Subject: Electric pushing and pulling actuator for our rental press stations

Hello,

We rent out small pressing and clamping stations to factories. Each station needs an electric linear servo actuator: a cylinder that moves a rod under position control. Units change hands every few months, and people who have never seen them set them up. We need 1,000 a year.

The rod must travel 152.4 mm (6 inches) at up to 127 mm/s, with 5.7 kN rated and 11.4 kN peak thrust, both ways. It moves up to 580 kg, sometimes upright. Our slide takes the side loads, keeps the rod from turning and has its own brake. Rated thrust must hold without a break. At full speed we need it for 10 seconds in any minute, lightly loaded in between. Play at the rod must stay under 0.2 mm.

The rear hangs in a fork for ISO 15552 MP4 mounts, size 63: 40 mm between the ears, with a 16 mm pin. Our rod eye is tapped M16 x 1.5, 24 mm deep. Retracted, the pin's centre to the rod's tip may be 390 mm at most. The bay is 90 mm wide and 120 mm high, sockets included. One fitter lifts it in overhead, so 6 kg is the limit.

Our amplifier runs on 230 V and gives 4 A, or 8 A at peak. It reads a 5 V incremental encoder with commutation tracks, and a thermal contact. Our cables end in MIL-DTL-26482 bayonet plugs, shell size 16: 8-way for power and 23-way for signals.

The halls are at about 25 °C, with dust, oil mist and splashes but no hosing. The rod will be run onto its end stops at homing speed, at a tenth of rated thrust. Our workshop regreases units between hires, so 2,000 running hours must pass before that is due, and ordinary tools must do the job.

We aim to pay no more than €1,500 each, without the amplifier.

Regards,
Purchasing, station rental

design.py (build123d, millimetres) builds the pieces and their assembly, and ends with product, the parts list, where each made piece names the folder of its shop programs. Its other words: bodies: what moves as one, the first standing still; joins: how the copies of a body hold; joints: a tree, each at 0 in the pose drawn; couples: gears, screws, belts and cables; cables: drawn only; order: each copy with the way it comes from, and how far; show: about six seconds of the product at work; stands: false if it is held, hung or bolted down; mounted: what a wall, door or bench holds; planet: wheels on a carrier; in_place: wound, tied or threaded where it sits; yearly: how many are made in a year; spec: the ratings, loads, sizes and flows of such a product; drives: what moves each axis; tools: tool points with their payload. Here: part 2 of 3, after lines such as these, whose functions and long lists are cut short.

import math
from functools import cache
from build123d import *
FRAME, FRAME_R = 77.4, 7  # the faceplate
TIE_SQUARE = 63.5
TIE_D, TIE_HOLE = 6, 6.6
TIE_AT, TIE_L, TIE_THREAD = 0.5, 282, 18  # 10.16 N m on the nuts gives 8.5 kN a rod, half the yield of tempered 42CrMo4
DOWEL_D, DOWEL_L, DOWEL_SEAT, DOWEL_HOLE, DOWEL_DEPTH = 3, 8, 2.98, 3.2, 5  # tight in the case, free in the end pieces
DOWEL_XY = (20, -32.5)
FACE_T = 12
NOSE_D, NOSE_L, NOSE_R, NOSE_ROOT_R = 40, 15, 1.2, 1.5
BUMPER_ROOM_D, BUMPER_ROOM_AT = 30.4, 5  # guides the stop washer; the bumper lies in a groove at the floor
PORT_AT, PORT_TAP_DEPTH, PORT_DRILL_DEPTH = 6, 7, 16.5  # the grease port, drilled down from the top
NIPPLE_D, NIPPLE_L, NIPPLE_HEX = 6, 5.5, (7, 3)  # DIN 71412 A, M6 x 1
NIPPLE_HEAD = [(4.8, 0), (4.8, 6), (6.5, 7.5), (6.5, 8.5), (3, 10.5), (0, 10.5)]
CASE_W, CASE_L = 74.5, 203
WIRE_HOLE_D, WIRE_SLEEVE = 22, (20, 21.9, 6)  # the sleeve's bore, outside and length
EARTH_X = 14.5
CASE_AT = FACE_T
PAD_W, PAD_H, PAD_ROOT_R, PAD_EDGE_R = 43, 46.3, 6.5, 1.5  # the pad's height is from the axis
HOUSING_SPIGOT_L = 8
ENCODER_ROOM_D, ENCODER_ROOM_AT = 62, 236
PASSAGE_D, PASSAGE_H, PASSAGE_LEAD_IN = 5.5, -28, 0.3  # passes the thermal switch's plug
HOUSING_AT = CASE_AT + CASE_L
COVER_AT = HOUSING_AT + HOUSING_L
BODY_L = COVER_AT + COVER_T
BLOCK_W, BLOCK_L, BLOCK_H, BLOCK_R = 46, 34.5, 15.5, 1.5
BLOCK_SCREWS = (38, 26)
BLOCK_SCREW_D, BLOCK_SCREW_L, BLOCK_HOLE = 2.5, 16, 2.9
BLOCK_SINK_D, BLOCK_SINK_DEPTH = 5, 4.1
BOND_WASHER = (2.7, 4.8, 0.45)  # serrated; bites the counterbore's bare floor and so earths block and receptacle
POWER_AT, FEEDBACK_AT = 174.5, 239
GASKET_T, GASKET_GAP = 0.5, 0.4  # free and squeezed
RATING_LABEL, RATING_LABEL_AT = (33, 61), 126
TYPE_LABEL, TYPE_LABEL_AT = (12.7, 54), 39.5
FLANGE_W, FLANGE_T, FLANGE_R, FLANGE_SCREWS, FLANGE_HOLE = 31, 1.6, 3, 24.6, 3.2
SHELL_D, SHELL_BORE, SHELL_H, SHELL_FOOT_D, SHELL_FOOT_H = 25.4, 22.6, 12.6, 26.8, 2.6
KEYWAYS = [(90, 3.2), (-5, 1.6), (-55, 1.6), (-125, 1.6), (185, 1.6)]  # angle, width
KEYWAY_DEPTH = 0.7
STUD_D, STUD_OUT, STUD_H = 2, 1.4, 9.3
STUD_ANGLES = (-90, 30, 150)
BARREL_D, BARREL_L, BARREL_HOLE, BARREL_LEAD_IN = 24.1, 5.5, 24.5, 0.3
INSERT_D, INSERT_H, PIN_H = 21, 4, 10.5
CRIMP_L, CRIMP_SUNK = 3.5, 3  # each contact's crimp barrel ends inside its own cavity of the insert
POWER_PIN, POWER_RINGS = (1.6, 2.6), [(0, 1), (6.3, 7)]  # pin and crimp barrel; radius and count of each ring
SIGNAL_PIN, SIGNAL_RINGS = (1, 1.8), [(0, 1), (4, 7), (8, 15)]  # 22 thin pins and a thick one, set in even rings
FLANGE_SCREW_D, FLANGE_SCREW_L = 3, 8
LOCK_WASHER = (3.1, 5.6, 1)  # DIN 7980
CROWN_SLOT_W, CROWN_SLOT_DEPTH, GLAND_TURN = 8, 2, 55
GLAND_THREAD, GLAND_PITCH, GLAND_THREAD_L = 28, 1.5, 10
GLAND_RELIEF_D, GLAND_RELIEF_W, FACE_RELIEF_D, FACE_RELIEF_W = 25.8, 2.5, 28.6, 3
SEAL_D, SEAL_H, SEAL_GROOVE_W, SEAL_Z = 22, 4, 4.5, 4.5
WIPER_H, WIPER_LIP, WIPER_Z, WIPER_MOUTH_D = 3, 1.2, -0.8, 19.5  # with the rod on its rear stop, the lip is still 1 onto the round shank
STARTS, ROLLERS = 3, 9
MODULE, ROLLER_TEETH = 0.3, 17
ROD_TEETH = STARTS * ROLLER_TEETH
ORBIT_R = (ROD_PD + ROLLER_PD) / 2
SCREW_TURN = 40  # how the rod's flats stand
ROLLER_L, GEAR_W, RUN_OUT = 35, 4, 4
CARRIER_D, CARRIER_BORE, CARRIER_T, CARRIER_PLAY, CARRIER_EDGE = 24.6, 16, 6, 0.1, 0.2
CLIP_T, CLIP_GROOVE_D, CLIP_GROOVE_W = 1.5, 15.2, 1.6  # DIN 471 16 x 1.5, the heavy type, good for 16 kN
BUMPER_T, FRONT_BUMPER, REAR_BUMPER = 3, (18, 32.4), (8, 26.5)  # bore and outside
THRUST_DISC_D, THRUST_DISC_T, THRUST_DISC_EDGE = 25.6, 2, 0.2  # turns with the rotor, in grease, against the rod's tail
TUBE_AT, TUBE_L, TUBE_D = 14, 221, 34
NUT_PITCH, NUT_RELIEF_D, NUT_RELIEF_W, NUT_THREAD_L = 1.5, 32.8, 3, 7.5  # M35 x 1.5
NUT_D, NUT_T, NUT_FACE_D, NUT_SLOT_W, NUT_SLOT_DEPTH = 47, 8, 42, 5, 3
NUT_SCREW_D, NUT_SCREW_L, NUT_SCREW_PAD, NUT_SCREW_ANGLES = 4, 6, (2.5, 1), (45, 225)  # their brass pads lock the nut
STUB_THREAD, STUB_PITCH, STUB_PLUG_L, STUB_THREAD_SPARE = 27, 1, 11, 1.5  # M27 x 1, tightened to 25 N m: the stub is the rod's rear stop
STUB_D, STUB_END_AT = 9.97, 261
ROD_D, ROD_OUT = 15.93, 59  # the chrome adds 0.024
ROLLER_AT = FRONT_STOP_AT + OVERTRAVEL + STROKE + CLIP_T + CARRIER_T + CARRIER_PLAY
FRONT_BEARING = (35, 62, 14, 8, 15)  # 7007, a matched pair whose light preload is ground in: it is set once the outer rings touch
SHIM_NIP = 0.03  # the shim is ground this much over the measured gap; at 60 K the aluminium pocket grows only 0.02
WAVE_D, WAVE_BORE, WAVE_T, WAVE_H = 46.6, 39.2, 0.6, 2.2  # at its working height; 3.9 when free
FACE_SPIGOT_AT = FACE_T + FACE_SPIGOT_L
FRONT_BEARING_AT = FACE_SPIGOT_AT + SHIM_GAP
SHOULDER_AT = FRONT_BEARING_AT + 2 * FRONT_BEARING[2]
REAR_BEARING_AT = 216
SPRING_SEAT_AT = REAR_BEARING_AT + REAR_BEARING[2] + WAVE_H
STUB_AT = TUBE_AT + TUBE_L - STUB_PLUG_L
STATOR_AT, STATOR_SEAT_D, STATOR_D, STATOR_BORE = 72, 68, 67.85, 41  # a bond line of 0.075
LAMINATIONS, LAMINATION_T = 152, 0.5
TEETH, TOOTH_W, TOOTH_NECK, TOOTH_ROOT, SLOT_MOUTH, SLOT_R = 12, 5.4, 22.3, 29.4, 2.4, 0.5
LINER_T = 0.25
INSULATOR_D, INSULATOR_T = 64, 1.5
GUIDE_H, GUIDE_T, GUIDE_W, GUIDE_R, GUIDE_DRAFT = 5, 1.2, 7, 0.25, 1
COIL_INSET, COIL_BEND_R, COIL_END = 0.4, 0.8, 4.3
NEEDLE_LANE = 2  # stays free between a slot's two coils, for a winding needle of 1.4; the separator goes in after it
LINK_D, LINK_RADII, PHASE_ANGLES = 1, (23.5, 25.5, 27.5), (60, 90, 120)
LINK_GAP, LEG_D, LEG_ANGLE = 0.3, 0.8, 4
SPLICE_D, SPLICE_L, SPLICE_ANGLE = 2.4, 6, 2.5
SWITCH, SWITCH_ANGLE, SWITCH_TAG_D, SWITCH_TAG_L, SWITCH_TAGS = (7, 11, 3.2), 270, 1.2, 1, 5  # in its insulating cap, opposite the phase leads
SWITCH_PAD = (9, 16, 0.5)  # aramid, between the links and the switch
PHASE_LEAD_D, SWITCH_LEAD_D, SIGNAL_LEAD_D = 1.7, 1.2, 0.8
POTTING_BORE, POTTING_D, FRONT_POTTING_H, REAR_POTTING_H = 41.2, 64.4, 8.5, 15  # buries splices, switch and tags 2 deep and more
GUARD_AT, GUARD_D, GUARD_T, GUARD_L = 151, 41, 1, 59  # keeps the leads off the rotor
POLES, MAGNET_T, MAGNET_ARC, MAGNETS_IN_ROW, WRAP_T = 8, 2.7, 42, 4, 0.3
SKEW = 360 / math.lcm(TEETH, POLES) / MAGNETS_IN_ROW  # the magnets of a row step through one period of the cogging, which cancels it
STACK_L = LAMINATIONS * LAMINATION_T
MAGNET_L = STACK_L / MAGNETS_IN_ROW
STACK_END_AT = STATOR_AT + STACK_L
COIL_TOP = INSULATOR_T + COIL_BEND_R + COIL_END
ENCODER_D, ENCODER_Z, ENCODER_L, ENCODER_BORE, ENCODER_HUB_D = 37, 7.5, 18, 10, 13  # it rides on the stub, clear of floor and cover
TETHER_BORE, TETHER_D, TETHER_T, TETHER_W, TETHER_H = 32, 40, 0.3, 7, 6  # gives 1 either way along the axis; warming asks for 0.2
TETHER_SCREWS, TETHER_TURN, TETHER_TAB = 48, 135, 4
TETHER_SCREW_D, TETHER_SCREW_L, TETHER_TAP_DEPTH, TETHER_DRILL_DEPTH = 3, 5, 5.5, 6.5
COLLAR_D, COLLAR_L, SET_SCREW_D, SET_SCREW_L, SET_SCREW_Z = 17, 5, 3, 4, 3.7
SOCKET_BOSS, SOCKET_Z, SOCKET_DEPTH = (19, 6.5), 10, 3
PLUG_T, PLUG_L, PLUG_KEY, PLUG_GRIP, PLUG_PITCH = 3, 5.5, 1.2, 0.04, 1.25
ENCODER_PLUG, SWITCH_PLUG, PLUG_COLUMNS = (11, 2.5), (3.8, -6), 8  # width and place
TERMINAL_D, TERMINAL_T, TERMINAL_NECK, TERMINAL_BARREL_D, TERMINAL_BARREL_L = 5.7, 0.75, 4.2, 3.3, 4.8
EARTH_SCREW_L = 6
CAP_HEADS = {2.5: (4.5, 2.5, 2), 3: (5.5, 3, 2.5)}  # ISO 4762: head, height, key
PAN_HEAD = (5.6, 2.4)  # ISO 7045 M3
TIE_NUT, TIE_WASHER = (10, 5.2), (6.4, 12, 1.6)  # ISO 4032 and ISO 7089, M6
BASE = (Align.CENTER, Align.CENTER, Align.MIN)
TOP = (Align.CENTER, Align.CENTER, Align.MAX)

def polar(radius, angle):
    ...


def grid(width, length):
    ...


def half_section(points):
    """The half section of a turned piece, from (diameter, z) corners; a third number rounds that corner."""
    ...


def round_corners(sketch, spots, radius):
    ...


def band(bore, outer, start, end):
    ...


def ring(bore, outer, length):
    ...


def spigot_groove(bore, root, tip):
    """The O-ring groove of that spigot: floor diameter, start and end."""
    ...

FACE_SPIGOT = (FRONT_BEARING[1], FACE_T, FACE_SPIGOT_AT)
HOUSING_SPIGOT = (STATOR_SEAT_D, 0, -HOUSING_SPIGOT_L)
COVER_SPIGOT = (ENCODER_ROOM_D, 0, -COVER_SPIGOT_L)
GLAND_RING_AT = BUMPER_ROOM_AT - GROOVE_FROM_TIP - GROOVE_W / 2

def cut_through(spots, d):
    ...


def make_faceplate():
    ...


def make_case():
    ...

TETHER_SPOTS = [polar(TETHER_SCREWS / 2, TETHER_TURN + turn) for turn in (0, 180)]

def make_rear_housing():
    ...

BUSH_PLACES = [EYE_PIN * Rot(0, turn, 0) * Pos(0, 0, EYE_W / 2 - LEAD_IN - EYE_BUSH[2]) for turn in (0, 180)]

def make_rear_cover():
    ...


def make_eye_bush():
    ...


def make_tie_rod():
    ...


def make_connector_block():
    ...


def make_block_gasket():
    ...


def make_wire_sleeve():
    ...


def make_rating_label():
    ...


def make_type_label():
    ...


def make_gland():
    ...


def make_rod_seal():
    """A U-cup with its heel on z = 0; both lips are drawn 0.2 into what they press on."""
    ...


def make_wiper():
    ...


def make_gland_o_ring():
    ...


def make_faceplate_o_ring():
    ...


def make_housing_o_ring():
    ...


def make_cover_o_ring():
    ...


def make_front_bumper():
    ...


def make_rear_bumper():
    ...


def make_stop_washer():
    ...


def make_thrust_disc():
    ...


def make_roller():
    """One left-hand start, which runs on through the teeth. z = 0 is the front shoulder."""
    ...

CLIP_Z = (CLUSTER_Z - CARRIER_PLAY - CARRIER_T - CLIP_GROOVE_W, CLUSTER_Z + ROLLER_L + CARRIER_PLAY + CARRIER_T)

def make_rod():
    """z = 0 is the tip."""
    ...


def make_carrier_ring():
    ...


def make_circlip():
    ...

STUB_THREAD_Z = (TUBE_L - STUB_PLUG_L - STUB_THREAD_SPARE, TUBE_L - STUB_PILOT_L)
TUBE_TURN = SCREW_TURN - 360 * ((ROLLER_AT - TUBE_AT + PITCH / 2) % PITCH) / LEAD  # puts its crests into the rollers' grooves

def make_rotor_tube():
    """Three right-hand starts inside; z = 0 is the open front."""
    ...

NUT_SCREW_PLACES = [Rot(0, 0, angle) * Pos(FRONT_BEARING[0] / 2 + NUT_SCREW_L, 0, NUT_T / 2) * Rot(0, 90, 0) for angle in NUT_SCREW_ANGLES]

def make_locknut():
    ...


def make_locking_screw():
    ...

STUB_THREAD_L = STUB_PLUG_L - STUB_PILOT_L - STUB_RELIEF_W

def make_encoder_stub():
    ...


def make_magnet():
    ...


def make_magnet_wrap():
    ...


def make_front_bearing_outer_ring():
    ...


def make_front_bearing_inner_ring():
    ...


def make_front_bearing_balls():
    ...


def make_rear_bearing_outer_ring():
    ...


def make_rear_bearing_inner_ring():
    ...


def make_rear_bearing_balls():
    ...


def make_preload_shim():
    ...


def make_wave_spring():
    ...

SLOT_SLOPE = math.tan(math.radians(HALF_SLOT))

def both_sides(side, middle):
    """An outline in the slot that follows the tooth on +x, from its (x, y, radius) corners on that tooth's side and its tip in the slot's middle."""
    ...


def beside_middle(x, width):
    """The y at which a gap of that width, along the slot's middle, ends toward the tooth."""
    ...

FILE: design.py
def slot_corners(inset=0):
    """The slot, from its mouth in the bore round and back."""
    neck, root, flank, radius = TOOTH_NECK + inset, TOOTH_ROOT - inset, TOOTH_W / 2 + inset, SLOT_R - inset
    mouth = [(x, beside_middle(x, SLOT_MOUTH), 0) for x in (STATOR_BORE / 2 - 2, neck)]
    return both_sides([*mouth, (neck, flank, radius), (root, flank, radius)], root)


def slot_outline(inset=0):
    corners = slot_corners(inset)
    with BuildSketch() as slot:
        Polygon(*[(x, y) for x, y, _ in corners], align=None)
        round_corners(slot, [(x, y) for x, y, radius in corners if radius], SLOT_R - inset)
    return slot.sketch


def toothed_ring(outside):
    with BuildSketch() as outline:
        Circle(outside / 2)
        Circle(STATOR_BORE / 2, mode=Mode.SUBTRACT)
        slot = slot_outline()
        with PolarLocations(0, TEETH):
            add(slot, mode=Mode.SUBTRACT)
    return outline.sketch


def make_lamination():
    with BuildPart() as sheet:
        extrude(toothed_ring(STATOR_D), LAMINATION_T)
    return sheet.part


@cache
def make_end_insulator():
    """Covers the stack's end; a rim and a tab on each tooth keep the coils in place."""
    draft = 2 * GUIDE_H * math.tan(math.radians(GUIDE_DRAFT))
    rim_bore, top = INSULATOR_D - 2 * GUIDE_T, INSULATOR_T + GUIDE_H
    with BuildPart() as insulator:
        extrude(toothed_ring(INSULATOR_D), INSULATOR_T)
        revolve(half_section([(rim_bore, INSULATOR_T), (INSULATOR_D, INSULATOR_T), (INSULATOR_D - draft, top), (rim_bore + draft, top)]), Axis.Z)
        with BuildSketch(Plane.XY.offset(INSULATOR_T)):
            with PolarLocations((STATOR_BORE / 2 + TOOTH_NECK) / 2, TEETH):
                Rectangle(GUIDE_T, GUIDE_W)
        extrude(amount=GUIDE_H, taper=GUIDE_DRAFT)
        deck = insulator.faces().filter_by(Plane.XY).group_by(Axis.Z)[1][0]
        fillet([*deck.outer_wire().edges(), *(edge for wire in deck.inner_wires().sort_by(SortBy.LENGTH)[:TEETH] for edge in wire.edges())], GUIDE_R)
    return insulator.part


def make_slot_liner():
    """z = 0 is the stack's middle."""
    with BuildPart() as liner:
        with BuildSketch():
            add(slot_outline())
            add(slot_outline(LINER_T), mode=Mode.SUBTRACT)
            Circle(STATOR_BORE / 2 + 1, mode=Mode.SUBTRACT)
        extrude(amount=STACK_L / 2 + INSULATOR_T, both=True)
    return liner.part


def make_slot_separator():
    """Paper folded to a T: its doubled stem parts the slot's two phases, and its wings wedge the mouth shut. z = 0 is the stack's middle."""
    under, over, floor, tip = TOOTH_NECK + LINER_T, TOOTH_NECK + 2 * LINER_T, TOOTH_ROOT - LINER_T, TOOTH_W / 2 + SLOT_R
    side = [(under, tip, 0), (over, tip, 0), *[(x, beside_middle(x, 2 * LINER_T), 0) for x in (over, floor)]]
    with BuildPart() as separator:
        with BuildSketch():
            Polygon((under, under * SLOT_SLOPE), *[(x, y) for x, y, _ in both_sides(side, floor)], align=None)
        extrude(amount=STACK_L / 2 + INSULATOR_T, both=True)
    return separator.part


@cache
def make_coil():
    """45 turns of 0.56 wire, 11 mm2 of copper in the 18 mm2 on each side of the tooth; z = 0 is the stack's middle."""
    with BuildPart() as coil:
        for x in (TOOTH_NECK + 2 * LINER_T, TOOTH_ROOT - COIL_INSET):
            half = beside_middle(x, NEEDLE_LANE)
            with BuildSketch(Plane.YZ.offset(x)):
                RectangleRounded(2 * half, STACK_L + 2 * COIL_TOP, half - TOOTH_W / 2)
        loft()
        with BuildSketch(Plane.YZ):
            RectangleRounded(TOOTH_W + 2 * LINER_T, STACK_L + 2 * (INSULATOR_T + COIL_BEND_R), COIL_BEND_R)
        extrude(amount=TOOTH_ROOT, mode=Mode.SUBTRACT)
    return coil.part


LINK_SPAN = 3 * 360 / TEETH  # a phase takes every third coil
LINKS = TEETH // 3 - 1
LINK_Z = COIL_TOP + LINK_GAP + LINK_D / 2
LINK_PLACES = [[Rot(0, 0, angle + k * LINK_SPAN) for k in range(LINKS)] for angle in PHASE_ANGLES]


def link(spots, height, legs):
    """Sleeved wire bent anticlockwise through three spots, with bare legs down to the coils; z = 0 is the stack's rear end."""
    path = Edge.make_three_point_arc(*[(*spot, height) for spot in spots])
    centre, beyond = path.arc_center, math.degrees(0.6 * LINK_D / path.radius)
    start = centre + (path @ 0 - centre).rotate(Axis.Z, -beyond)
    with BuildPart() as wire:
        with BuildSketch(Plane(start, x_dir=(0, 0, 1), z_dir=(path % 0).rotate(Axis.Z, -beyond))):
            Circle(LINK_D / 2)
        revolve(axis=Axis(centre, (0, 0, 1)), revolution_arc=math.degrees(path.length / path.radius) + 2 * beyond)
        with Locations(*[(*spot, COIL_TOP) for spot in legs]):
            Cylinder(LEG_D / 2, height - COIL_TOP, align=BASE)
    return wire.part


def phase_link(phase):
    """From the end of the coil on +x to the start of the next coil of its phase."""
    spots = [polar(LINK_RADII[phase], angle) for angle in (LEG_ANGLE, LINK_SPAN / 2, LINK_SPAN - LEG_ANGLE)]
    return link(spots, LINK_Z, spots[::2])


def make_link_u():
    return phase_link(0)


def make_link_v():
    return phase_link(1)


def make_link_w():
    return phase_link(2)


def make_star_link():
    """Joins the ends of the three phases' last coils."""
    spots = [polar(radius, angle + LINKS * LINK_SPAN + LEG_ANGLE) for radius, angle in zip(LINK_RADII, PHASE_ANGLES)]
    return link(spots, LINK_Z + LINK_D + LINK_GAP, spots)


def make_phase_splice():
    with BuildPart() as splice:
        Cylinder(SPLICE_D / 2, SPLICE_L, align=BASE)
        with Locations((0, 0, SPLICE_L)):
            Hole(SPLICE_D / 2 - 0.3, SPLICE_L / 2)
    return splice.part


def make_thermal_switch():
    with BuildPart() as switch:
        with BuildSketch():
            RectangleRounded(*SWITCH[:2], 1.5)
        extrude(amount=SWITCH[2])
        with Locations((0, 0, SWITCH[2])), GridLocations(0, SWITCH_TAGS, 1, 2):
            Cylinder(SWITCH_TAG_D / 2, SWITCH_TAG_L, align=BASE)
    return switch.part


def make_switch_pad():
    with BuildPart() as pad:
        with BuildSketch():
            RectangleRounded(*SWITCH_PAD[:2], 1.5)
        extrude(amount=SWITCH_PAD[2])
    return pad.part


SPLICE_PLACES = [Pos(*polar(radius, angle - SPLICE_ANGLE), COIL_TOP) for radius, angle in zip(LINK_RADII, PHASE_ANGLES)]
SWITCH_PAD_PLACE = Rot(0, 0, SWITCH_ANGLE) * Pos(LINK_RADII[1], 0, LINK_Z + LINK_D / 2 + 0.02)
SWITCH_PLACE = SWITCH_PAD_PLACE * Pos(0, 0, SWITCH_PAD[2])
TAG_PLACES = [SWITCH_PLACE * Pos(0, y * SWITCH_TAGS / 2, SWITCH[2] + SWITCH_TAG_L) for y in (-1, 1)]


def potting(height, buried=()):
    """Resin round the end turns, from the end insulator up; z = 0 is the stack's end."""
    with BuildPart() as resin:
        revolve(half_section([(POTTING_BORE, INSULATOR_T), (POTTING_D, INSULATOR_T), (POTTING_D, height, 1), (POTTING_BORE, height, 1)]), Axis.Z)
        add(make_end_insulator(), mode=Mode.SUBTRACT)
        with Locations((0, 0, -STACK_L / 2)), PolarLocations(0, TEETH):
            add(make_coil(), mode=Mode.SUBTRACT)
        for piece in buried:
            add(piece, mode=Mode.SUBTRACT)
    return max(resin.solids(), key=lambda solid: solid.volume)


def make_front_potting():
    return potting(FRONT_POTTING_H)


def make_rear_potting():
    splices = [place * ring(0, SPLICE_D, SPLICE_L) for place in SPLICE_PLACES]
    links = [place * phase_link(phase) for phase, places in enumerate(LINK_PLACES) for place in places]
    leads = [*[place * ring(0, PHASE_LEAD_D, REAR_POTTING_H) for place in SPLICE_PLACES], *[place * ring(0, SWITCH_LEAD_D, REAR_POTTING_H) for place in TAG_PLACES]]
    return potting(REAR_POTTING_H, [*links, make_star_link(), *splices, SWITCH_PAD_PLACE * make_switch_pad(), SWITCH_PLACE * make_thermal_switch(), *leads])


def make_lead_guard():
    return ring(GUARD_D - 2 * GUARD_T, GUARD_D, GUARD_L)


# ---- Encoder; z = 0 is the floor of its room ----

ENCODER_BACK = ENCODER_Z + ENCODER_L


def socket_place(plug):
    """The floor of that plug's socket, on top of the encoder."""
    return Location(Plane((plug[1], ENCODER_D / 2 - SOCKET_DEPTH, SOCKET_Z), x_dir=(-1, 0, 0), z_dir=(0, 1, 0)))


def plug_outline(plug, play=0):
    """A plug with its polarising key."""
    with BuildSketch() as outline:
        Rectangle(plug[0] + play, PLUG_T + play)
        with Locations((plug[0] / 8, PLUG_T / 2)):
            Rectangle(PLUG_KEY + play, PLUG_KEY + play)
    return outline.sketch


def make_encoder_body():
    with BuildPart() as body:
        revolve(half_section([(0, ENCODER_Z), (ENCODER_D, ENCODER_Z), (ENCODER_D, ENCODER_BACK, 1), (0, ENCODER_BACK)]), Axis.Z)
        with Locations((0, 0, ENCODER_Z)):
            Box(SOCKET_BOSS[0], ENCODER_D / 2, SOCKET_BOSS[1], align=(Align.CENTER, Align.MIN, Align.MIN))
        cut_through([(0, 0)], ENCODER_HUB_D + 0.06)
        for plug in (ENCODER_PLUG, SWITCH_PLUG):
            extrude(socket_place(plug) * plug_outline(plug, -PLUG_GRIP), SOCKET_DEPTH, dir=(0, 1, 0), mode=Mode.SUBTRACT)
    return body.part


def make_encoder_tether():
    """A free spring ring. Two feet on x stand on the floor, and two arms on y hold the encoder's back: stiff in turning, soft every other way."""
    inner, outer, top = TETHER_D / 2 - TETHER_T, TETHER_D / 2, TETHER_H + TETHER_T
    toe, tab, lug = (TETHER_SCREWS + TETHER_W) / 2, ENCODER_D / 2 - TETHER_TAB, TETHER_BORE / 2
    foot = [(lug, TETHER_H), (inner, TETHER_H), (inner, 0), (toe, 0), (toe, TETHER_T), (outer, TETHER_T), (outer, top), (lug, top)]
    arm = [(lug, TETHER_H), (outer, TETHER_H), (outer, ENCODER_BACK + TETHER_T), (tab, ENCODER_BACK + TETHER_T), (tab, ENCODER_BACK), (inner, ENCODER_BACK), (inner, top), (lug, top)]
    with BuildPart() as tether:
        revolve(band(TETHER_BORE, 2 * inner, TETHER_H, top), Axis.Z)
        for plane, leg in ((Plane.XZ, foot), (Plane.YZ, arm)):
            with BuildSketch(plane):
                Polygon(*leg, align=None)
                mirror(about=Plane.YZ)
            extrude(amount=TETHER_W / 2, both=True)
        cut_through([(x * TETHER_SCREWS / 2, 0) for x in (-1, 1)], FLANGE_HOLE)
    return tether.part


def make_encoder_hub():
    front, back = SET_SCREW_Z - COLLAR_L / 2, SET_SCREW_Z + COLLAR_L / 2
    with BuildPart() as hub:
        revolve(half_section([(ENCODER_BORE, front), (COLLAR_D, front), (COLLAR_D, back), (ENCODER_HUB_D, back), (ENCODER_HUB_D, ENCODER_BACK), (ENCODER_BORE, ENCODER_BACK)]), Axis.Z)
        with Locations(Plane((0, 0, SET_SCREW_Z), z_dir=(0, 1, 0))):
            Cylinder(SET_SCREW_D / 2, COLLAR_D, align=BASE, mode=Mode.SUBTRACT)
    return hub.part


def plug_body(plug):
    with BuildPart() as body:
        extrude(plug_outline(plug), PLUG_L, dir=(0, 0, 1))
    return body.part


def make_encoder_plug():
    return plug_body(ENCODER_PLUG)


def make_switch_plug():
    return plug_body(SWITCH_PLUG)


# ---- Receptacles; z = 0 is the flange's underside ----

def flange_outline():
    with BuildSketch() as outline:
        RectangleRounded(FLANGE_W, FLANGE_W, FLANGE_R)
        with Locations(*grid(FLANGE_SCREWS, FLANGE_SCREWS)):
            Circle(FLANGE_HOLE / 2, mode=Mode.SUBTRACT)
    return outline.sketch


def pin_spots(rings):
    return [polar(radius, 90 + 360 * k / count) for radius, count in rings for k in range(count)]


STUD_PLACES = [Rot(0, 0, angle) * Pos(SHELL_BORE / 2 + 0.4, 0, STUD_H) * Rot(0, 90, 0) for angle in STUD_ANGLES]


def make_bayonet_stud():
    with BuildPart() as stud:
        Cylinder(STUD_D / 2, (SHELL_D - SHELL_BORE) / 2 - 0.4 + STUD_OUT, align=BASE)
        fillet(stud.edges().sort_by(Axis.Z)[-1], 0.4)
    return stud.part


@cache
def receptacle_shell():
    with BuildPart() as shell:
        extrude(flange_outline(), FLANGE_T)
        revolve(half_section([(0, -BARREL_L), (BARREL_D, -BARREL_L), (BARREL_D, 0), (SHELL_FOOT_D, 0), (SHELL_FOOT_D, SHELL_FOOT_H - 0.6), (SHELL_D, SHELL_FOOT_H), (SHELL_D, SHELL_H, 0.3), (0, SHELL_H)]), Axis.Z)
        revolve(half_section([(0, -BARREL_L), (INSERT_D, -BARREL_L), (INSERT_D, INSERT_H), (SHELL_BORE, INSERT_H), (SHELL_BORE, SHELL_H), (0, SHELL_H)]), Axis.Z, mode=Mode.SUBTRACT)
        for angle, width in KEYWAYS:
            with Locations((0, 0, INSERT_H)), PolarLocations(SHELL_BORE / 2, 1, angle):
                Box(2 * KEYWAY_DEPTH, width, SHELL_H, align=BASE, mode=Mode.SUBTRACT)
        with Locations(*STUD_PLACES):
            Cylinder(STUD_D / 2, SHELL_D, align=BASE, mode=Mode.SUBTRACT)
    return shell.part


CRIMP_Z = CRIMP_SUNK - BARREL_L


def receptacle_insert(pin, rings):
    with BuildPart() as insert:
        revolve(band(0, INSERT_D, -BARREL_L, INSERT_H), Axis.Z)
        for spots, (d, barrel) in ((pin_spots(rings)[:1], POWER_PIN), (pin_spots(rings)[1:], pin)):
            cut_through(spots, d)
            with Locations(*[(*spot, -BARREL_L) for spot in spots]):
                Cylinder(barrel / 2, CRIMP_SUNK + CRIMP_L, align=BASE, mode=Mode.SUBTRACT)
    return insert.part


def contact(pin):
    d, barrel = pin
    shoulder = CRIMP_Z + CRIMP_L
    with BuildPart() as piece:
        revolve(half_section([(0, PIN_H), (d, PIN_H, 0.4 * d), (d, shoulder), (barrel, shoulder), (barrel, CRIMP_Z), (barrel - 0.6, CRIMP_Z), (barrel - 0.6, shoulder - 1), (0, shoulder - 1)]), Axis.Z)
    return piece.part


def make_power_shell():
    return receptacle_shell()


def make_feedback_shell():
    return receptacle_shell()


def make_power_insert():
    return receptacle_insert(POWER_PIN, POWER_RINGS)


def make_feedback_insert():
    return receptacle_insert(SIGNAL_PIN, SIGNAL_RINGS)


def make_power_pin():
    return contact(POWER_PIN)


def make_feedback_pin():
    return contact(SIGNAL_PIN)


def make_feedback_thick_pin():
    return contact(POWER_PIN)


def make_flange_gasket():
    with BuildPart() as gasket:
        extrude(flange_outline(), GASKET_T)
        cut_through([(0, 0)], BARREL_HOLE)
    return gasket.part


def make_earth_terminal():
    with BuildPart() as terminal:
        with BuildSketch():
            Circle(TERMINAL_D / 2)
            Rectangle(TERMINAL_NECK + 0.6, 0.85 * TERMINAL_BARREL_D, align=(Align.MIN, Align.CENTER))
            Circle(FLANGE_HOLE / 2, mode=Mode.SUBTRACT)
        extrude(amount=TERMINAL_T)
        with BuildSketch(Plane.YZ.offset(TERMINAL_NECK)):
            with Locations((0, TERMINAL_BARREL_D / 2 + 0.02)):
                Circle(TERMINAL_BARREL_D / 2)
                Circle(TERMINAL_BARREL_D / 2 - TERMINAL_T, mode=Mode.SUBTRACT)
        extrude(amount=TERMINAL_BARREL_L)
    return terminal.part


# ---- Standard fasteners ----

def shank(d, length):
    return [(0, -length), (0.76 * d, -length), (d, 0.12 * d - length), (d, 0)]


def cut_socket(key, z, depth):
    with BuildSketch(Plane.XY.offset(z)) as socket:
        RegularPolygon(key / 2, 6, major_radius=False)
    extrude(socket.sketch, -depth, mode=Mode.SUBTRACT)


def cap_screw(d, length):
    head, height, key = CAP_HEADS[d]
    with BuildPart() as screw:
        revolve(half_section([*shank(d, length), (head, 0), (head, 0.9 * height), (head - 0.16 * d, height), (0, height)]), Axis.Z)
        cut_socket(key, height, 0.55 * height)
    return screw.part


def pan_screw(length):
    head, height = PAN_HEAD
    with BuildPart() as screw:
        revolve(half_section([*shank(FLANGE_SCREW_D, length), (head, 0), (head, height, 0.55 * height), (0, height)]), Axis.Z)
        with Locations((0, 0, height)), PolarLocations(0, 2, angular_range=180):
            Box(0.5 * head, 0.7, 0.55 * height, align=TOP, mode=Mode.SUBTRACT)
    return screw.part


def make_block_screw():
    return cap_screw(BLOCK_SCREW_D, BLOCK_SCREW_L)


def make_tether_screw():
    return cap_screw(TETHER_SCREW_D, TETHER_SCREW_L)


def make_flange_screw():
    return pan_screw(FLANGE_SCREW_L)


def make_earth_screw():
    return pan_screw(EARTH_SCREW_L)


def make_set_screw():
    with BuildPart() as screw:
        revolve(half_section([*shank(SET_SCREW_D, SET_SCREW_L), (0, 0)]), Axis.Z)
        cut_socket(SET_SCREW_D / 2, 0, SET_SCREW_D / 2)
    return screw.part


def make_lock_washer():
    bore, outside, height = LOCK_WASHER
    with BuildPart() as washer:
        add(ring(bore, outside, height))
        with Locations(Location((outside / 2, 0, height / 2), (30, 0, 0))):
            Box(outside / 2, 0.2, 4 * height, mode=Mode.SUBTRACT)
    return washer.part


def make_bond_washer():
    return ring(*BOND_WASHER)


def make_tie_washer():
    return ring(*TIE_WASHER)


def make_tie_nut():
    flats, height = TIE_NUT
    with BuildPart() as nut:
        with BuildSketch():
            RegularPolygon(flats / 2, 6, major_radius=False)
        extrude(amount=height)
        revolve(half_section([(TIE_D, 0), (flats - 0.1, 0), (flats + 2, 0.8), (flats + 2, height - 0.8), (flats - 0.1, height), (TIE_D, height)]), Axis.Z, mode=Mode.INTERSECT)
    return nut.part


def make_dowel():
    with BuildPart() as dowel:
        Cylinder(DOWEL_D / 2, DOWEL_L, align=BASE)
        chamfer(dowel.edges().filter_by(GeomType.CIRCLE), 0.3)
    return dowel.part


def make_grease_nipple():
    """z = 0 is the underside of its hexagon."""
    flats, height = NIPPLE_HEX
    with BuildPart() as nipple:
        with BuildSketch():
            RegularPolygon(flats / 2, 6, major_radius=False)
        extrude(amount=height)
        revolve(half_section([*shank(NIPPLE_D, NIPPLE_L), *NIPPLE_HEAD]), Axis.Z)
        with Locations((0, 0, -NIPPLE_L)):
            Cylinder(1, 2 * NIPPLE_L, align=BASE, mode=Mode.SUBTRACT)
    return nipple.part


# ---- Places ----

AXIS_H = FRAME / 2
CASE_TOP = AXIS_H + CASE_W / 2


def at(station, turn=0):
    """On the axis, that far behind the faceplate's face, turned about the axis."""
    return Location(Plane((0, station, AXIS_H), x_dir=(-1, 0, 0), z_dir=(0, 1, 0))) * Rot(0, 0, turn)


def ring_at(origin, spigot):
    return at(origin + sum(spigot_groove(*spigot)[1:]) / 2)


FLIP = Rot(0, 180, 0)
BLOCK = Pos(0, POWER_AT, CASE_TOP + GASKET_GAP)
POWER = BLOCK * Pos(0, 0, BLOCK_H + GASKET_GAP)
FEEDBACK = Pos(0, FEEDBACK_AT, AXIS_H + PAD_H + GASKET_GAP)
EARTH = Pos(EARTH_X, POWER_AT, CASE_TOP) * Rot(0, 0, 180)
ENCODER = at(ENCODER_ROOM_AT)
FRONT_BEARINGS = [at(FRONT_BEARING_AT), at(SHOULDER_AT) * FLIP]  # face to face
FLANGE_SPOTS = [seat * Pos(x, y, FLANGE_T) for seat in (POWER, FEEDBACK) for x, y in grid(FLANGE_SCREWS, FLANGE_SCREWS)]
TIE_SPOTS = [Pos(x, y) for x, y in grid(TIE_SQUARE, TIE_SQUARE)]
ROLLER_ANGLES = [360 * k / ROLLERS for k in range(ROLLERS)]
ROLLER_PLACES = [at(ROLLER_AT, SCREW_TURN + angle) * Pos(ORBIT_R, 0) * Rot(0, 0, angle * ROD_TEETH / ROLLER_TEETH) for angle in ROLLER_ANGLES]
MAGNET_SPOTS = [(STATOR_AT + step * MAGNET_L, 360 * k / POLES + (step - (MAGNETS_IN_ROW - 1) / 2) * SKEW) for step in range(MAGNETS_IN_ROW) for k in range(POLES)]
MAGNET_PLACES = [at(station, angle - MAGNET_ARC / 2) for station, angle in MAGNET_SPOTS]
TOOTH_PLACES = [at(STATOR_AT + STACK_L / 2, 360 * k / TEETH) for k in range(TEETH)]
BLOCK_SPOTS = [BLOCK * Pos(x, y, BLOCK_H - BLOCK_SINK_DEPTH) for x, y in grid(*BLOCK_SCREWS)]


def copies(places, piece):
    return [piece.moved(place) for place in places]


if __name__ == "__main__":
    assembly = Compound(children=[
        at(CASE_AT) * make_case(),  # Case-1
        at(0) * make_faceplate(),  # Faceplate-1
        Pos(0, PORT_AT, FRAME) * make_grease_nipple(),  # Grease nipple-1
        at(HOUSING_AT) * make_rear_housing(),  # Rear housing-1
        at(COVER_AT) * make_rear_cover(),  # Rear cover-1
        *copies([at(COVER_AT) * place for place in BUSH_PLACES], make_eye_bush()),  # Eye bush
        *copies([at(TIE_AT) * spot for spot in TIE_SPOTS], make_tie_rod()),  # Tie rod
        *copies([at(BODY_L) * spot for spot in TIE_SPOTS], make_tie_washer()),  # Tie washer
        *copies([at(BODY_L + TIE_WASHER[2]) * spot for spot in TIE_SPOTS], make_tie_nut()),  # Tie nut
        *copies([at(station) * Pos(*DOWEL_XY) for station in (CASE_AT + DOWEL_DEPTH - DOWEL_L, HOUSING_AT - DOWEL_DEPTH)], make_dowel()),  # Dowel
        ring_at(0, FACE_SPIGOT) * make_faceplate_o_ring(),  # Faceplate O-ring-1
        ring_at(HOUSING_AT, HOUSING_SPIGOT) * make_housing_o_ring(),  # Housing O-ring-1
        ring_at(COVER_AT, COVER_SPIGOT) * make_cover_o_ring(),  # Cover O-ring-1
        at(-NOSE_L, GLAND_TURN) * make_gland(),  # Gland-1
        at(GLAND_RING_AT) * make_gland_o_ring(),  # Gland O-ring-1
        at(SEAL_Z - NOSE_L) * make_rod_seal(),  # Rod seal-1
        at(WIPER_Z - NOSE_L) * make_wiper(),  # Wiper-1
        at(BUMPER_ROOM_AT) * make_front_bumper(),  # Front bumper-1
        at(BUMPER_ROOM_AT + BUMPER_T) * make_stop_washer(),  # Stop washer-1
        at(-ROD_OUT, SCREW_TURN) * make_rod(),  # Rod-1
        *copies(ROLLER_PLACES, make_roller()),  # Roller
        *copies([at(ROLLER_AT + z, SCREW_TURN) for z in (-CARRIER_PLAY - CARRIER_T, ROLLER_L + CARRIER_PLAY)], make_carrier_ring()),  # Carrier ring

        *copies([at(z + (CLIP_GROOVE_W - CLIP_T) / 2 - ROD_OUT) for z in CLIP_Z], make_circlip()),  # Circlip
        at(TUBE_AT, TUBE_TURN) * make_rotor_tube(),  # Rotor tube-1
        at(FRONT_BEARING_AT - NUT_T) * make_locknut(),  # Locknut-1
        *copies([at(FRONT_BEARING_AT - NUT_T) * place for place in NUT_SCREW_PLACES], make_locking_screw()),  # Locking screw
        at(STUB_AT) * make_encoder_stub(),  # Encoder stub-1
        at(STUB_AT - BUMPER_T) * make_rear_bumper(),  # Rear bumper-1
        at(STUB_AT - BUMPER_T - THRUST_DISC_T) * make_thrust_disc(),  # Thrust disc-1
        *copies(MAGNET_PLACES, make_magnet()),  # Rotor magnet
        at(STATOR_AT) * make_magnet_wrap(),  # Magnet wrap-1
        *copies(FRONT_BEARINGS, make_front_bearing_outer_ring()),  # Front bearing outer ring
        *copies(FRONT_BEARINGS, make_front_bearing_inner_ring()),  # Front bearing inner ring
        *copies(FRONT_BEARINGS, make_front_bearing_balls()),  # Front bearing balls
        at(FACE_SPIGOT_AT - SHIM_NIP / 2) * make_preload_shim(),  # Preload shim-1
        at(REAR_BEARING_AT) * make_rear_bearing_outer_ring(),  # Rear bearing outer ring-1
        at(REAR_BEARING_AT) * make_rear_bearing_inner_ring(),  # Rear bearing inner ring-1
        at(REAR_BEARING_AT) * make_rear_bearing_balls(),  # Rear bearing balls-1
        at(SPRING_SEAT_AT - WAVE_H) * make_wave_spring(),  # Wave spring-1
        *copies([at(STATOR_AT + k * LAMINATION_T) for k in range(LAMINATIONS)], make_lamination()),  # Stator lamination
        *copies([at(STATOR_AT) * FLIP, at(STACK_END_AT)], make_end_insulator()),  # End insulator
        *copies(TOOTH_PLACES, make_slot_liner()),  # Slot liner
        *copies(TOOTH_PLACES, make_slot_separator()),  # Slot separator
        *copies(TOOTH_PLACES, make_coil()),  # Stator coil
        *copies([at(STACK_END_AT) * place for place in LINK_PLACES[0]], make_link_u()),  # Link U
        *copies([at(STACK_END_AT) * place for place in LINK_PLACES[1]], make_link_v()),  # Link V
        *copies([at(STACK_END_AT) * place for place in LINK_PLACES[2]], make_link_w()),  # Link W
        at(STACK_END_AT) * make_star_link(),  # Star link-1
        *copies([at(STACK_END_AT) * place for place in SPLICE_PLACES], make_phase_splice()),  # Phase splice
        at(STACK_END_AT) * SWITCH_PAD_PLACE * make_switch_pad(),  # Switch pad-1
        at(STACK_END_AT) * SWITCH_PLACE * make_thermal_switch(),  # Thermal switch-1
        at(STATOR_AT) * FLIP * make_front_potting(),  # Front potting-1
        at(STACK_END_AT) * make_rear_potting(),  # Rear potting-1
        at(GUARD_AT) * make_lead_guard(),  # Lead guard-1
        Pos(0, POWER_AT, CASE_TOP - WIRE_SLEEVE[2]) * make_wire_sleeve(),  # Wire sleeve-1
        ENCODER * make_encoder_body(),  # Encoder body-1
        ENCODER * make_encoder_hub(),  # Encoder hub-1
        ENCODER * Rot(0, 0, TETHER_TURN) * make_encoder_tether(),  # Encoder tether-1
        ENCODER * socket_place(ENCODER_PLUG) * make_encoder_plug(),  # Encoder plug-1
        ENCODER * socket_place(SWITCH_PLUG) * make_switch_plug(),  # Switch plug-1
        *copies([ENCODER * Pos(*spot, TETHER_T) for spot in TETHER_SPOTS], make_tether_screw()),  # Tether screw
        Pos(0, ENCODER_ROOM_AT + SET_SCREW_Z, AXIS_H + STUB_D / 2 + SET_SCREW_L) * make_set_screw(),  # Set screw-1
        EARTH * make_earth_terminal(),  # Earth terminal-1
        EARTH * Pos(0, 0, TERMINAL_T + LOCK_WASHER[2]) * make_earth_screw(),  # Earth screw-1
        Pos(0, POWER_AT, CASE_TOP + (GASKET_GAP - GASKET_T) / 2) * make_block_gasket(),  # Block gasket-1
        BLOCK * make_connector_block(),  # Connector block-1
        *copies(BLOCK_SPOTS, make_bond_washer()),  # Bond washer
        *copies([spot * Pos(0, 0, BOND_WASHER[2]) for spot in BLOCK_SPOTS], make_block_screw()),  # Block screw
        *copies([seat * Pos(0, 0, -(GASKET_GAP + GASKET_T) / 2) for seat in (POWER, FEEDBACK)], make_flange_gasket()),  # Flange gasket
        POWER * make_power_shell(),  # Power shell-1
        POWER * make_power_insert(),  # Power insert-1
        *copies([POWER * Pos(*spot) for spot in pin_spots(POWER_RINGS)], make_power_pin()),  # Power pin
        *copies([POWER * place for place in STUD_PLACES], make_bayonet_stud()),  # Power stud
        FEEDBACK * make_feedback_shell(),  # Feedback shell-1
        FEEDBACK * make_feedback_insert(),  # Feedback insert-1
        *copies([FEEDBACK * Pos(*spot) for spot in pin_spots(SIGNAL_RINGS)[1:]], make_feedback_pin()),  # Feedback pin
        FEEDBACK * make_feedback_thick_pin(),  # Feedback thick pin-1
        *copies([FEEDBACK * place for place in STUD_PLACES], make_bayonet_stud()),  # Feedback stud
        *copies([*FLANGE_SPOTS, EARTH * Pos(0, 0, TERMINAL_T)], make_lock_washer()),  # Lock washer
        *copies([spot * Pos(0, 0, LOCK_WASHER[2]) for spot in FLANGE_SPOTS], make_flange_screw()),  # Flange screw
        Pos(0, RATING_LABEL_AT, CASE_TOP) * make_rating_label(),  # Rating label-1
        Pos(0, TYPE_LABEL_AT, CASE_TOP) * make_type_label(),  # Type label-1
    ])


def names(piece, count, first=1):
    return [f"{piece}-{k}" for k in range(first, first + count)]


def made(folder, material, finish, **more):
    return {"folder": folder, "material": material, "finish": finish, **more}


def bought(name, material, finish, grams, **more):
    return {"bought": name, "material": material, "finish": finish, "grams": grams, **more}


def thread(male, d, pitch, start, end):
    return {"male": male, "d": d, "pitch": pitch, "from": list(start), "to": list(end)}


def put(pieces, way, travel, **more):
    return {"put": [pieces] if isinstance(pieces, str) else pieces, "from": list(way), "travel": travel, **more}


def radial(angle):
    x, y = polar(1, angle)
    return -x, 0, y


def lead(d, colour, *points):
    """A wire through (place, direction) points of the frame."""
    return {"d": d, "finish": f"{colour} plastic", "through": [["frame", list(place), list(way)] for place, way in points]}


def crimp(seat, rings, index):
    """Where a lead ends in that contact."""
    return (seat * Pos(*pin_spots(rings)[index], CRIMP_Z + 2)).position


FRONT, REAR, UP, DOWN = (0, -1, 0), (0, 1, 0), (0, 0, 1), (0, 0, -1)
ON_AXIS, ROD_TIP = [0, 0, AXIS_H], [0, -ROD_OUT, AXIS_H]
THRUST = 5700  # newtons
LOOP_H, LEAD_BEND_R = 28, 6  # the power leads' slack lies round the guard
LOOP_R, LOOP_AT, LOOP_BEND_R, LOOP_ANGLE = 25, 244.5, 5, 10  # the feedback leads' slack lies beside the encoder
BLACK, GREY, OLIVE = "#17171a anodised aluminium", "#8a8580 anodised aluminium", "#62634f chromated aluminium"
GREASE = "synthetic EP grease NLGI 2, -40 to 177 C"  # renewed after 3500 hours at speed, with the faceplate off until the grease port is proven
SCREW_GREASE, BEARING_GREASE = 16, 12  # cm3
FRONT_BEARING_NAME = f"angular contact ball bearing 7007 B, 35 x 62 x 14, matched face-to-face pair, with {BEARING_GREASE} cm3 of {GREASE}"
REAR_BEARING_NAME = "ball bearing 6906 ZZ C3, 30 x 47 x 9, greased for life"
ENCODER_NAME = "hollow-shaft incremental encoder 37 mm with spring tether and through socket for a thermal switch, bore 10, 2048 lines, 8-pole commutation, 5 V 0.15 A"
POWER_NAME = "box mount receptacle PT02SE-16-8P, crimp contacts, conductive shell, 600 V 13 A"
FEEDBACK_NAME = "box mount receptacle PT02SE-16-23P, crimp contacts, conductive shell, 7.5 A"
LINK_NAME = "sleeved copper wire 0.56, class H"
RESIN_NAME = "epoxy potting resin, class H"
LAMINATION_COPIES, ROLLER_COPIES, MAGNET_COPIES = names("Stator lamination", LAMINATIONS), names("Roller", ROLLERS), names("Rotor magnet", len(MAGNET_PLACES))
LINK_COPIES = [name for phase in "UVW" for name in names(f"Link {phase}", LINKS)]
POWER_PARTS = ["Power shell-1", "Power insert-1", *names("Power pin", len(pin_spots(POWER_RINGS))), *names("Power stud", len(STUD_ANGLES))]
FEEDBACK_PARTS = ["Feedback shell-1", "Feedback insert-1", "Feedback thick pin-1", *names("Feedback pin", len(pin_spots(SIGNAL_RINGS)) - 1), *names("Feedback stud", len(STUD_ANGLES))]


def bearing_parts(name, number):
    return [f"{name} {part}-{number}" for part in ("outer ring", "inner ring", "balls")]


def slack(out, station, pin):
    """A service loop that ends on a power pin: rearward at out = (x, height over the axis), round behind that station, forward and up."""
    x, y, z = crimp(POWER, POWER_RINGS, pin)
    going, coming = Vector(out[0], station, AXIS_H + out[1]), Vector(x, station, AXIS_H + LOOP_H)
    across = coming - going
    turn = going + across / 2 + Vector(REAR) * across.length / 2
    return [(going, REAR), (turn, across.normalized()), (coming, FRONT), ((x, y + LEAD_BEND_R, coming.Z), FRONT), ((x, y, coming.Z + LEAD_BEND_R), UP), ((x, y, z), UP)]


def out_of_potting(start):
    return [(start, REAR), ((start.X, STACK_END_AT + REAR_POTTING_H + 1, start.Z), REAR)]


def phase_lead(phase, pin, colour, out, station):
    start = (at(STACK_END_AT) * SPLICE_PLACES[phase] * Pos(0, 0, SPLICE_L - 1)).position
    return lead(PHASE_LEAD_D, colour, *out_of_potting(start), *slack(out, station, pin))


def earth_lead(pin, out, station):
    x, z = EARTH_X - TERMINAL_NECK - TERMINAL_BARREL_L + 1, CASE_TOP + TERMINAL_BARREL_D / 2
    return lead(PHASE_LEAD_D, "green", ((x, POWER_AT, z), (-1, 0, 0)), ((x - LEAD_BEND_R, POWER_AT, z - LEAD_BEND_R), DOWN), *slack(out, station, pin))


def circling(radius, angle, station, way):
    """A point of a lead that runs round the encoder, toward larger (1) or smaller (-1) angles."""
    return (at(station) * Pos(*polar(radius, angle))).position, radial(angle + 90 * way)


def plug_top(plug, across, along):
    return (ENCODER * socket_place(plug) * Pos(across * PLUG_PITCH, along * PLUG_PITCH, PLUG_L)).position


def switch_lead(number):
    """Along the bottom of the case, through the rear housing, and round the encoder to its own plug."""
    side = number - 0.5
    radius, end = LOOP_R + 1 - side * PLUG_PITCH, plug_top(SWITCH_PLUG, -side, 0)
    passage = [((-side * PLUG_PITCH, station, AXIS_H + PASSAGE_H), REAR) for station in (HOUSING_AT - HOUSING_SPIGOT_L, ENCODER_ROOM_AT + 1)]
    round_encoder = [circling(radius, angle, end.Y, -1) for angle in (240, 190, 140)]
    bend = LOOP_BEND_R - side * PLUG_PITCH
    return lead(SWITCH_LEAD_D, "white", *out_of_potting((at(STACK_END_AT) * TAG_PLACES[number]).position), *passage, *round_encoder, (end + Vector(bend, 0, bend), (-1, 0, 0)), (end, DOWN))


def feedback_lead(way, pin, colour):
    """From the encoder's plug through a service loop, which lets the receptacle be lifted 50 clear of its well."""
    column, row = divmod(way, 2)
    radius, bend = LOOP_R + (way // 4 - 1) * PLUG_PITCH, LOOP_BEND_R + (way % 4 - 1.5) * PLUG_PITCH * 0.7
    start, end = plug_top(ENCODER_PLUG, column - (PLUG_COLUMNS - 1) / 2, row - 0.5), crimp(FEEDBACK, SIGNAL_RINGS, pin)
    turn = circling(radius, LOOP_ANGLE - math.degrees(bend / radius), LOOP_AT, -1)[0]
    going = [circling(radius, angle, LOOP_AT + bend, -1) for angle in (LOOP_ANGLE + 35, LOOP_ANGLE)]
    coming = [circling(radius, angle, LOOP_AT - bend, 1) for angle in (LOOP_ANGLE, LOOP_ANGLE + 45)]
    over = start + Vector(-1, 0, 1) * (3.2 + column * 0.4)
    return lead(SIGNAL_LEAD_D, colour, (start, UP), (over, (-1, 0, 0)), *going, (turn, FRONT), *coming, (end - Vector(UP) * (CRIMP_SUNK + 3), UP), (end, UP))


SIGNAL_SPOTS = pin_spots(SIGNAL_RINGS)
FEEDBACK_COLOURS = ["red", "black", *(colour for colour in ("brown", "blue", "orange", "purple", "grey", "pink", "white") for _ in range(2))]
FEEDBACK_PINS = sorted(sorted(range(1, len(SIGNAL_SPOTS)), key=lambda k: -SIGNAL_SPOTS[k][1])[:len(FEEDBACK_COLOURS)], key=lambda k: SIGNAL_SPOTS[k][0])

product = {
    "name": "Linear servo actuator with inverted roller screw, frame 30, stroke 152",
    "yearly": 1000,
    "pieces": {
        "Case": made("case", "aluminium 6063-T6", GREY),
        "Faceplate": made("faceplate", "aluminium 6061-T6", BLACK, threads=[
            thread(False, GLAND_THREAD, GLAND_PITCH, (0, 0, -NOSE_L), (0, 0, GLAND_THREAD_L - NOSE_L)),
            thread(False, NIPPLE_D, 1, (0, FRAME / 2, PORT_AT), (0, FRAME / 2 - PORT_TAP_DEPTH, PORT_AT)),
            *[thread(False, TIE_D, 1, (x, y, 0), (x, y, FACE_T)) for x, y in grid(TIE_SQUARE, TIE_SQUARE)]]),
        "Rear housing": made("rear_housing", "aluminium 6061-T6", BLACK),
        "Rear cover": made("rear_cover", "aluminium 6061-T6", BLACK),
        "Connector block": made("connector_block", "aluminium 6061-T6", BLACK),
        "Tie rod": made("tie_rod", "alloy steel 42CrMo4", "zinc steel", threads=[thread(True, TIE_D, 1, (0, 0, z), (0, 0, z + TIE_THREAD)) for z in (0, TIE_L - TIE_THREAD)]),
        "Gland": made("gland", "brass C360", "brass", threads=[thread(True, GLAND_THREAD, GLAND_PITCH, (0, 0, GLAND_RELIEF_W), (0, 0, GLAND_THREAD_L))]),
        "Rod": made("rod", "alloy steel 42CrMo4", "chrome"),
        "Roller": made("roller", "bearing steel 100Cr6", "bright steel"),
        "Carrier ring": made("carrier_ring", "phosphor bronze", "bronze"),
        "Rotor tube": made("rotor_tube", "case-hardening steel 16MnCr5", "bright steel", threads=[
            thread(True, FRONT_BEARING[0], NUT_PITCH, (0, 0, 0), (0, 0, NUT_THREAD_L)), thread(False, STUB_THREAD, STUB_PITCH, *[(0, 0, z) for z in STUB_THREAD_Z])]),
        "Locknut": made("locknut", "steel C45", "blackened steel", threads=[
            thread(False, FRONT_BEARING[0], NUT_PITCH, (0, 0, 0), (0, 0, NUT_T)),
            *[thread(False, NUT_SCREW_D, 0.7, place.position, (place * Pos(0, 0, -NUT_SCREW_L)).position) for place in NUT_SCREW_PLACES]]),
        "Encoder stub": made("encoder_stub", "steel C45", "bright steel", threads=[thread(True, STUB_THREAD, STUB_PITCH, (0, 0, 0), (0, 0, STUB_THREAD_L))]),
        "Stator lamination": made("stator_lamination", "electrical steel M400-50A", "grey steel"),
        "End insulator": made("end_insulator", "PBT-GF30 V0", "#d9d2bd plastic"),
        "Lead guard": made("lead_guard", "phenolic laminate", "#8a5a2b plastic"),
        "Front bumper": made("front_bumper", "rubber NBR", "black rubber"),
        "Rear bumper": made("rear_bumper", "rubber NBR", "black rubber"),
        "Thrust disc": made("thrust_disc", "phosphor bronze", "bronze"),
        "Block gasket": made("block_gasket", "rubber NBR", "black rubber"),
        "Rating label": made("rating_label", "PET", "#e6e4da plastic"),
        "Type label": made("type_label", "PET", "#e6e4da plastic"),
        "Slot liner": bought("aramid slot paper 0.25, class H", "aramid paper", "#e8dfc0 plastic", 0.5, flexible=True),
        "Slot separator": bought("aramid slot paper 0.25, class H", "aramid paper", "#c9a55a plastic", 0.35, flexible=True),
        "Switch pad": bought("aramid paper 0.5, class H", "aramid paper", "#e8dfc0 plastic", 0.1),
        "Stator coil": bought("enamelled copper wire 0.56, class H, 45 turns", "copper", "copper", 19),
        "Link U": bought(LINK_NAME, "copper", "copper", 0.1, flexible=True),
        "Link V": bought(LINK_NAME, "copper", "copper", 0.1, flexible=True),
        "Link W": bought(LINK_NAME, "copper", "copper", 0.1, flexible=True),
        "Star link": bought(LINK_NAME, "copper", "copper", 0.1, flexible=True),
        "Phase splice": bought("crimp splice terminal for magnet wire, 1 mm2", "copper, tinned", "tin", 0.15),
        "Thermal switch": bought("winding thermal switch in an insulating cap with double-insulated leads, reinforced insulation, opens at 130 C, 250 V 2.5 A", "steel", "#d8d8d0 plastic", 1),
        "Front potting": bought(RESIN_NAME, "epoxy", "#5a3a1e plastic", 13),
        "Rear potting": bought(RESIN_NAME, "epoxy", "#5a3a1e plastic", 33),
        "Rotor magnet": bought("neodymium arc magnet N42UH, 34 x 39.4 x 42 degrees x 19", "neodymium", "nickel", 5.14),
        "Magnet wrap": bought("glass fibre banding tape with epoxy, 0.3", "glass fibre", "#b9b98a plastic", 5),
        "Front bearing outer ring": bought(FRONT_BEARING_NAME, "bearing steel", "ground steel", 62),
        "Front bearing inner ring": bought(FRONT_BEARING_NAME, "bearing steel", "ground steel", 52),
        "Front bearing balls": bought(FRONT_BEARING_NAME, "bearing steel", "bright steel", 36),
        "Rear bearing outer ring": bought(REAR_BEARING_NAME, "bearing steel", "ground steel", 23),
        "Rear bearing inner ring": bought(REAR_BEARING_NAME, "bearing steel", "ground steel", 17),
        "Rear bearing balls": bought(REAR_BEARING_NAME, "bearing steel", "bright steel", 8),
        "Preload shim": bought("shim ring 50 x 62 x 1.2, steel, DIN 988, ground to size", "steel strip, cold rolled", "ground steel", 8.5),
        "Stop washer": bought("hardened washer ISO 7089 M16, 300 HV, 17 x 30 x 3", "steel", "blackened steel", 11.3),
        "Eye bush": bought("wrapped composite bush 16 x 18 x 15", "mild steel strip with sintered bronze and PTFE lining", "tin-plated steel", 6),
        "Wave spring": bought("wave spring washer for bearing 6204, 46.6 x 39.2 x 0.6, 90 N", "spring steel", "bright steel", 2.3, flexible=True),
        "Circlip": bought("shaft circlip DIN 471 16 x 1.5, heavy type, groove 15.2 x 1.6", "spring steel", "blackened spring steel", 1.7),
        "Rod seal": bought("rod seal 16 x 22 x 4, NBR U-cup", "rubber NBR", "black rubber", 0.7),
        "Wiper": bought("rod wiper 16 x 22 x 3, NBR", "rubber NBR", "#55555a rubber", 0.6),
        "Gland O-ring": {"bought": "ORING 25x2", "material": "rubber NBR"},
        "Faceplate O-ring": {"bought": "ORING 58x2", "material": "rubber NBR"},
        "Housing O-ring": {"bought": "ORING 64x2", "material": "rubber NBR"},
        "Cover O-ring": {"bought": "ORING 58x2", "material": "rubber NBR"},
        "Encoder body": bought(ENCODER_NAME, "aluminium and plastic", "#2b2b2e plastic", 38),
        "Encoder tether": bought(ENCODER_NAME, "stainless spring steel 301", "stainless steel", 2.3, flexible=True),
        "Encoder hub": bought(ENCODER_NAME, "aluminium", "aluminium", 6, threads=[thread(False, SET_SCREW_D, 0.5, (0, ENCODER_BORE / 2, SET_SCREW_Z), (0, COLLAR_D / 2, SET_SCREW_Z))]),
        "Encoder plug": bought("keyed crimp plug, 2 x 8 ways, pitch 1.25", "PA6", "white plastic", 0.4),
        "Switch plug": bought("keyed crimp plug, 2 ways, pitch 1.25", "PA6", "white plastic", 0.1),
        "Power shell": bought(POWER_NAME, "aluminium", OLIVE, 9),
        "Power insert": bought(POWER_NAME, "neoprene", "black plastic", 4.5),
        "Power pin": bought(POWER_NAME, "brass", "gold", 0.25),
        "Power stud": bought(POWER_NAME, "stainless steel", "stainless steel", 0.06),
        "Feedback shell": bought(FEEDBACK_NAME, "aluminium", OLIVE, 9),
        "Feedback insert": bought(FEEDBACK_NAME, "neoprene", "black plastic", 4.5),
        "Feedback pin": bought(FEEDBACK_NAME, "brass", "gold", 0.11),
        "Feedback thick pin": bought(FEEDBACK_NAME, "brass", "gold", 0.25),
        "Feedback stud": bought(FEEDBACK_NAME, "stainless steel", "stainless steel", 0.06),
        "Flange gasket": bought("receptacle flange gasket, shell size 16, 0.5", "rubber CR", "black rubber", 0.3),
        "Wire sleeve": bought("neoprene cable sleeve, bore 20, wall 1, 6 long", "rubber CR", "black rubber", 0.5),
        "Earth terminal": bought("bare crimp ring terminal M3, 0.5-1.5 mm2", "copper, tinned", "tin", 0.4),
        "Lock washer": bought("spring lock washer M3, DIN 7980, square section, 3.1 x 5.6 x 1", "stainless steel", "stainless steel", 0.1),
        "Bond washer": bought("serrated safety washer M2.5, 2.7 x 4.8 x 0.45", "stainless steel", "stainless steel", 0.04),
        "Flange screw": {"bought": "ISO7045 M3x8", "finish": "stainless steel"},
        "Earth screw": {"bought": "ISO7045 M3x6"},
        "Block screw": {"bought": "ISO4762 M2.5x16", "finish": "stainless steel"},
        "Tether screw": {"bought": "ISO4762 M3x5"},
        "Set screw": {"bought": "ISO4026 M3x4"},
        "Locking screw": bought("set screw M4 x 6 with brass pad", "steel", "blackened steel", 0.4, threads=[thread(True, NUT_SCREW_D, 0.7, (0, 0, 0), (0, 0, NUT_SCREW_PAD[1] - NUT_SCREW_L))]),
        "Tie nut": {"bought": "ISO4032 M6"},
        "Tie washer": {"bought": "ISO7089 M6"},
        "Dowel": {"bought": "ISO2338 3x8"},
        "Grease nipple": bought("grease nipple DIN 71412 A, M6 x 1", "steel", "zinc steel", 3, threads=[thread(True, NIPPLE_D, 1, (0, 0, 0), (0, 0, -NIPPLE_L))]),
    },
    "bodies": {
        "frame": ["Case-1"],
        "rotor": ["Rotor tube-1", "Locknut-1", *names("Locking screw", 2), "Encoder stub-1", "Rear bumper-1", "Thrust disc-1", *MAGNET_COPIES, "Magnet wrap-1", *names("Front bearing inner ring", 2),
                  *names("Front bearing balls", 2), "Rear bearing inner ring-1", "Rear bearing balls-1", "Encoder hub-1", "Set screw-1"],
        "rod": ["Rod-1", *names("Circlip", 2)],
        "carrier": names("Carrier ring", 2),
        **{f"roller {k + 1}": [name] for k, name in enumerate(ROLLER_COPIES)},
    },
    # Stub, tie rods, tie nuts and all screws without a spring washer also take threadlocker, which is not listed
    "joins": [
        # The laminations are baked to each other as well, and resin also fills the slots; only the joins below are listed
        # The stator is bonded into the bare bore with a class H epoxy, cured at 100 C, so that the case shrinks onto it and still grips when warm.
        *[[name, "Case-1", "glue"] for name in LAMINATION_COPIES],
        ["End insulator-1", LAMINATION_COPIES[0], "glue"], ["End insulator-2", LAMINATION_COPIES[-1], "glue"],
        *[[name, "End insulator-2", "glue"] for name in names("Slot liner", TEETH)],
        *[[name, other, "glue"] for name, other in zip(names("Slot separator", TEETH), names("Slot liner", TEETH))],
        *[[name, side, "glue"] for name in names("Stator coil", TEETH) for side in ("Front potting-1", "Rear potting-1")],
        ["Front potting-1", "End insulator-1", "glue"], ["Rear potting-1", "End insulator-2", "glue"],
        *[[name, "Rear potting-1", "glue"] for name in (*LINK_COPIES, "Star link-1", "Switch pad-1", "Thermal switch-1", *names("Phase splice", 3))],
        *[[name, other, "glue"] for name in MAGNET_COPIES for other in ("Rotor tube-1", "Magnet wrap-1")],
        *[[name, "Rod-1", "snap"] for name in names("Circlip", 2)],
        *[[name, "Rotor tube-1", "press"] for name in (*names("Front bearing inner ring", 2), "Rear bearing inner ring-1")],
        *[[name, "Case-1", "press"] for name in names("Dowel", 2)],
        *[[name, "Rear cover-1", "press"] for name in names("Eye bush", 2)],
        ["Rear bumper-1", "Rotor tube-1", "press"], ["Thrust disc-1", "Rear bumper-1", "glue"], ["Stop washer-1", "Front bumper-1", "glue"],
        ["Lead guard-1", "Rear potting-1", "glue"], ["Wire sleeve-1", "Case-1", "glue"],
        *[[name, "Encoder body-1", "press"] for name in ("Encoder plug-1", "Switch plug-1")],  # they grip by friction ribs and pull out by hand
        ["Rating label-1", "Case-1", "glue"], ["Type label-1", "Case-1", "glue"],
    ],
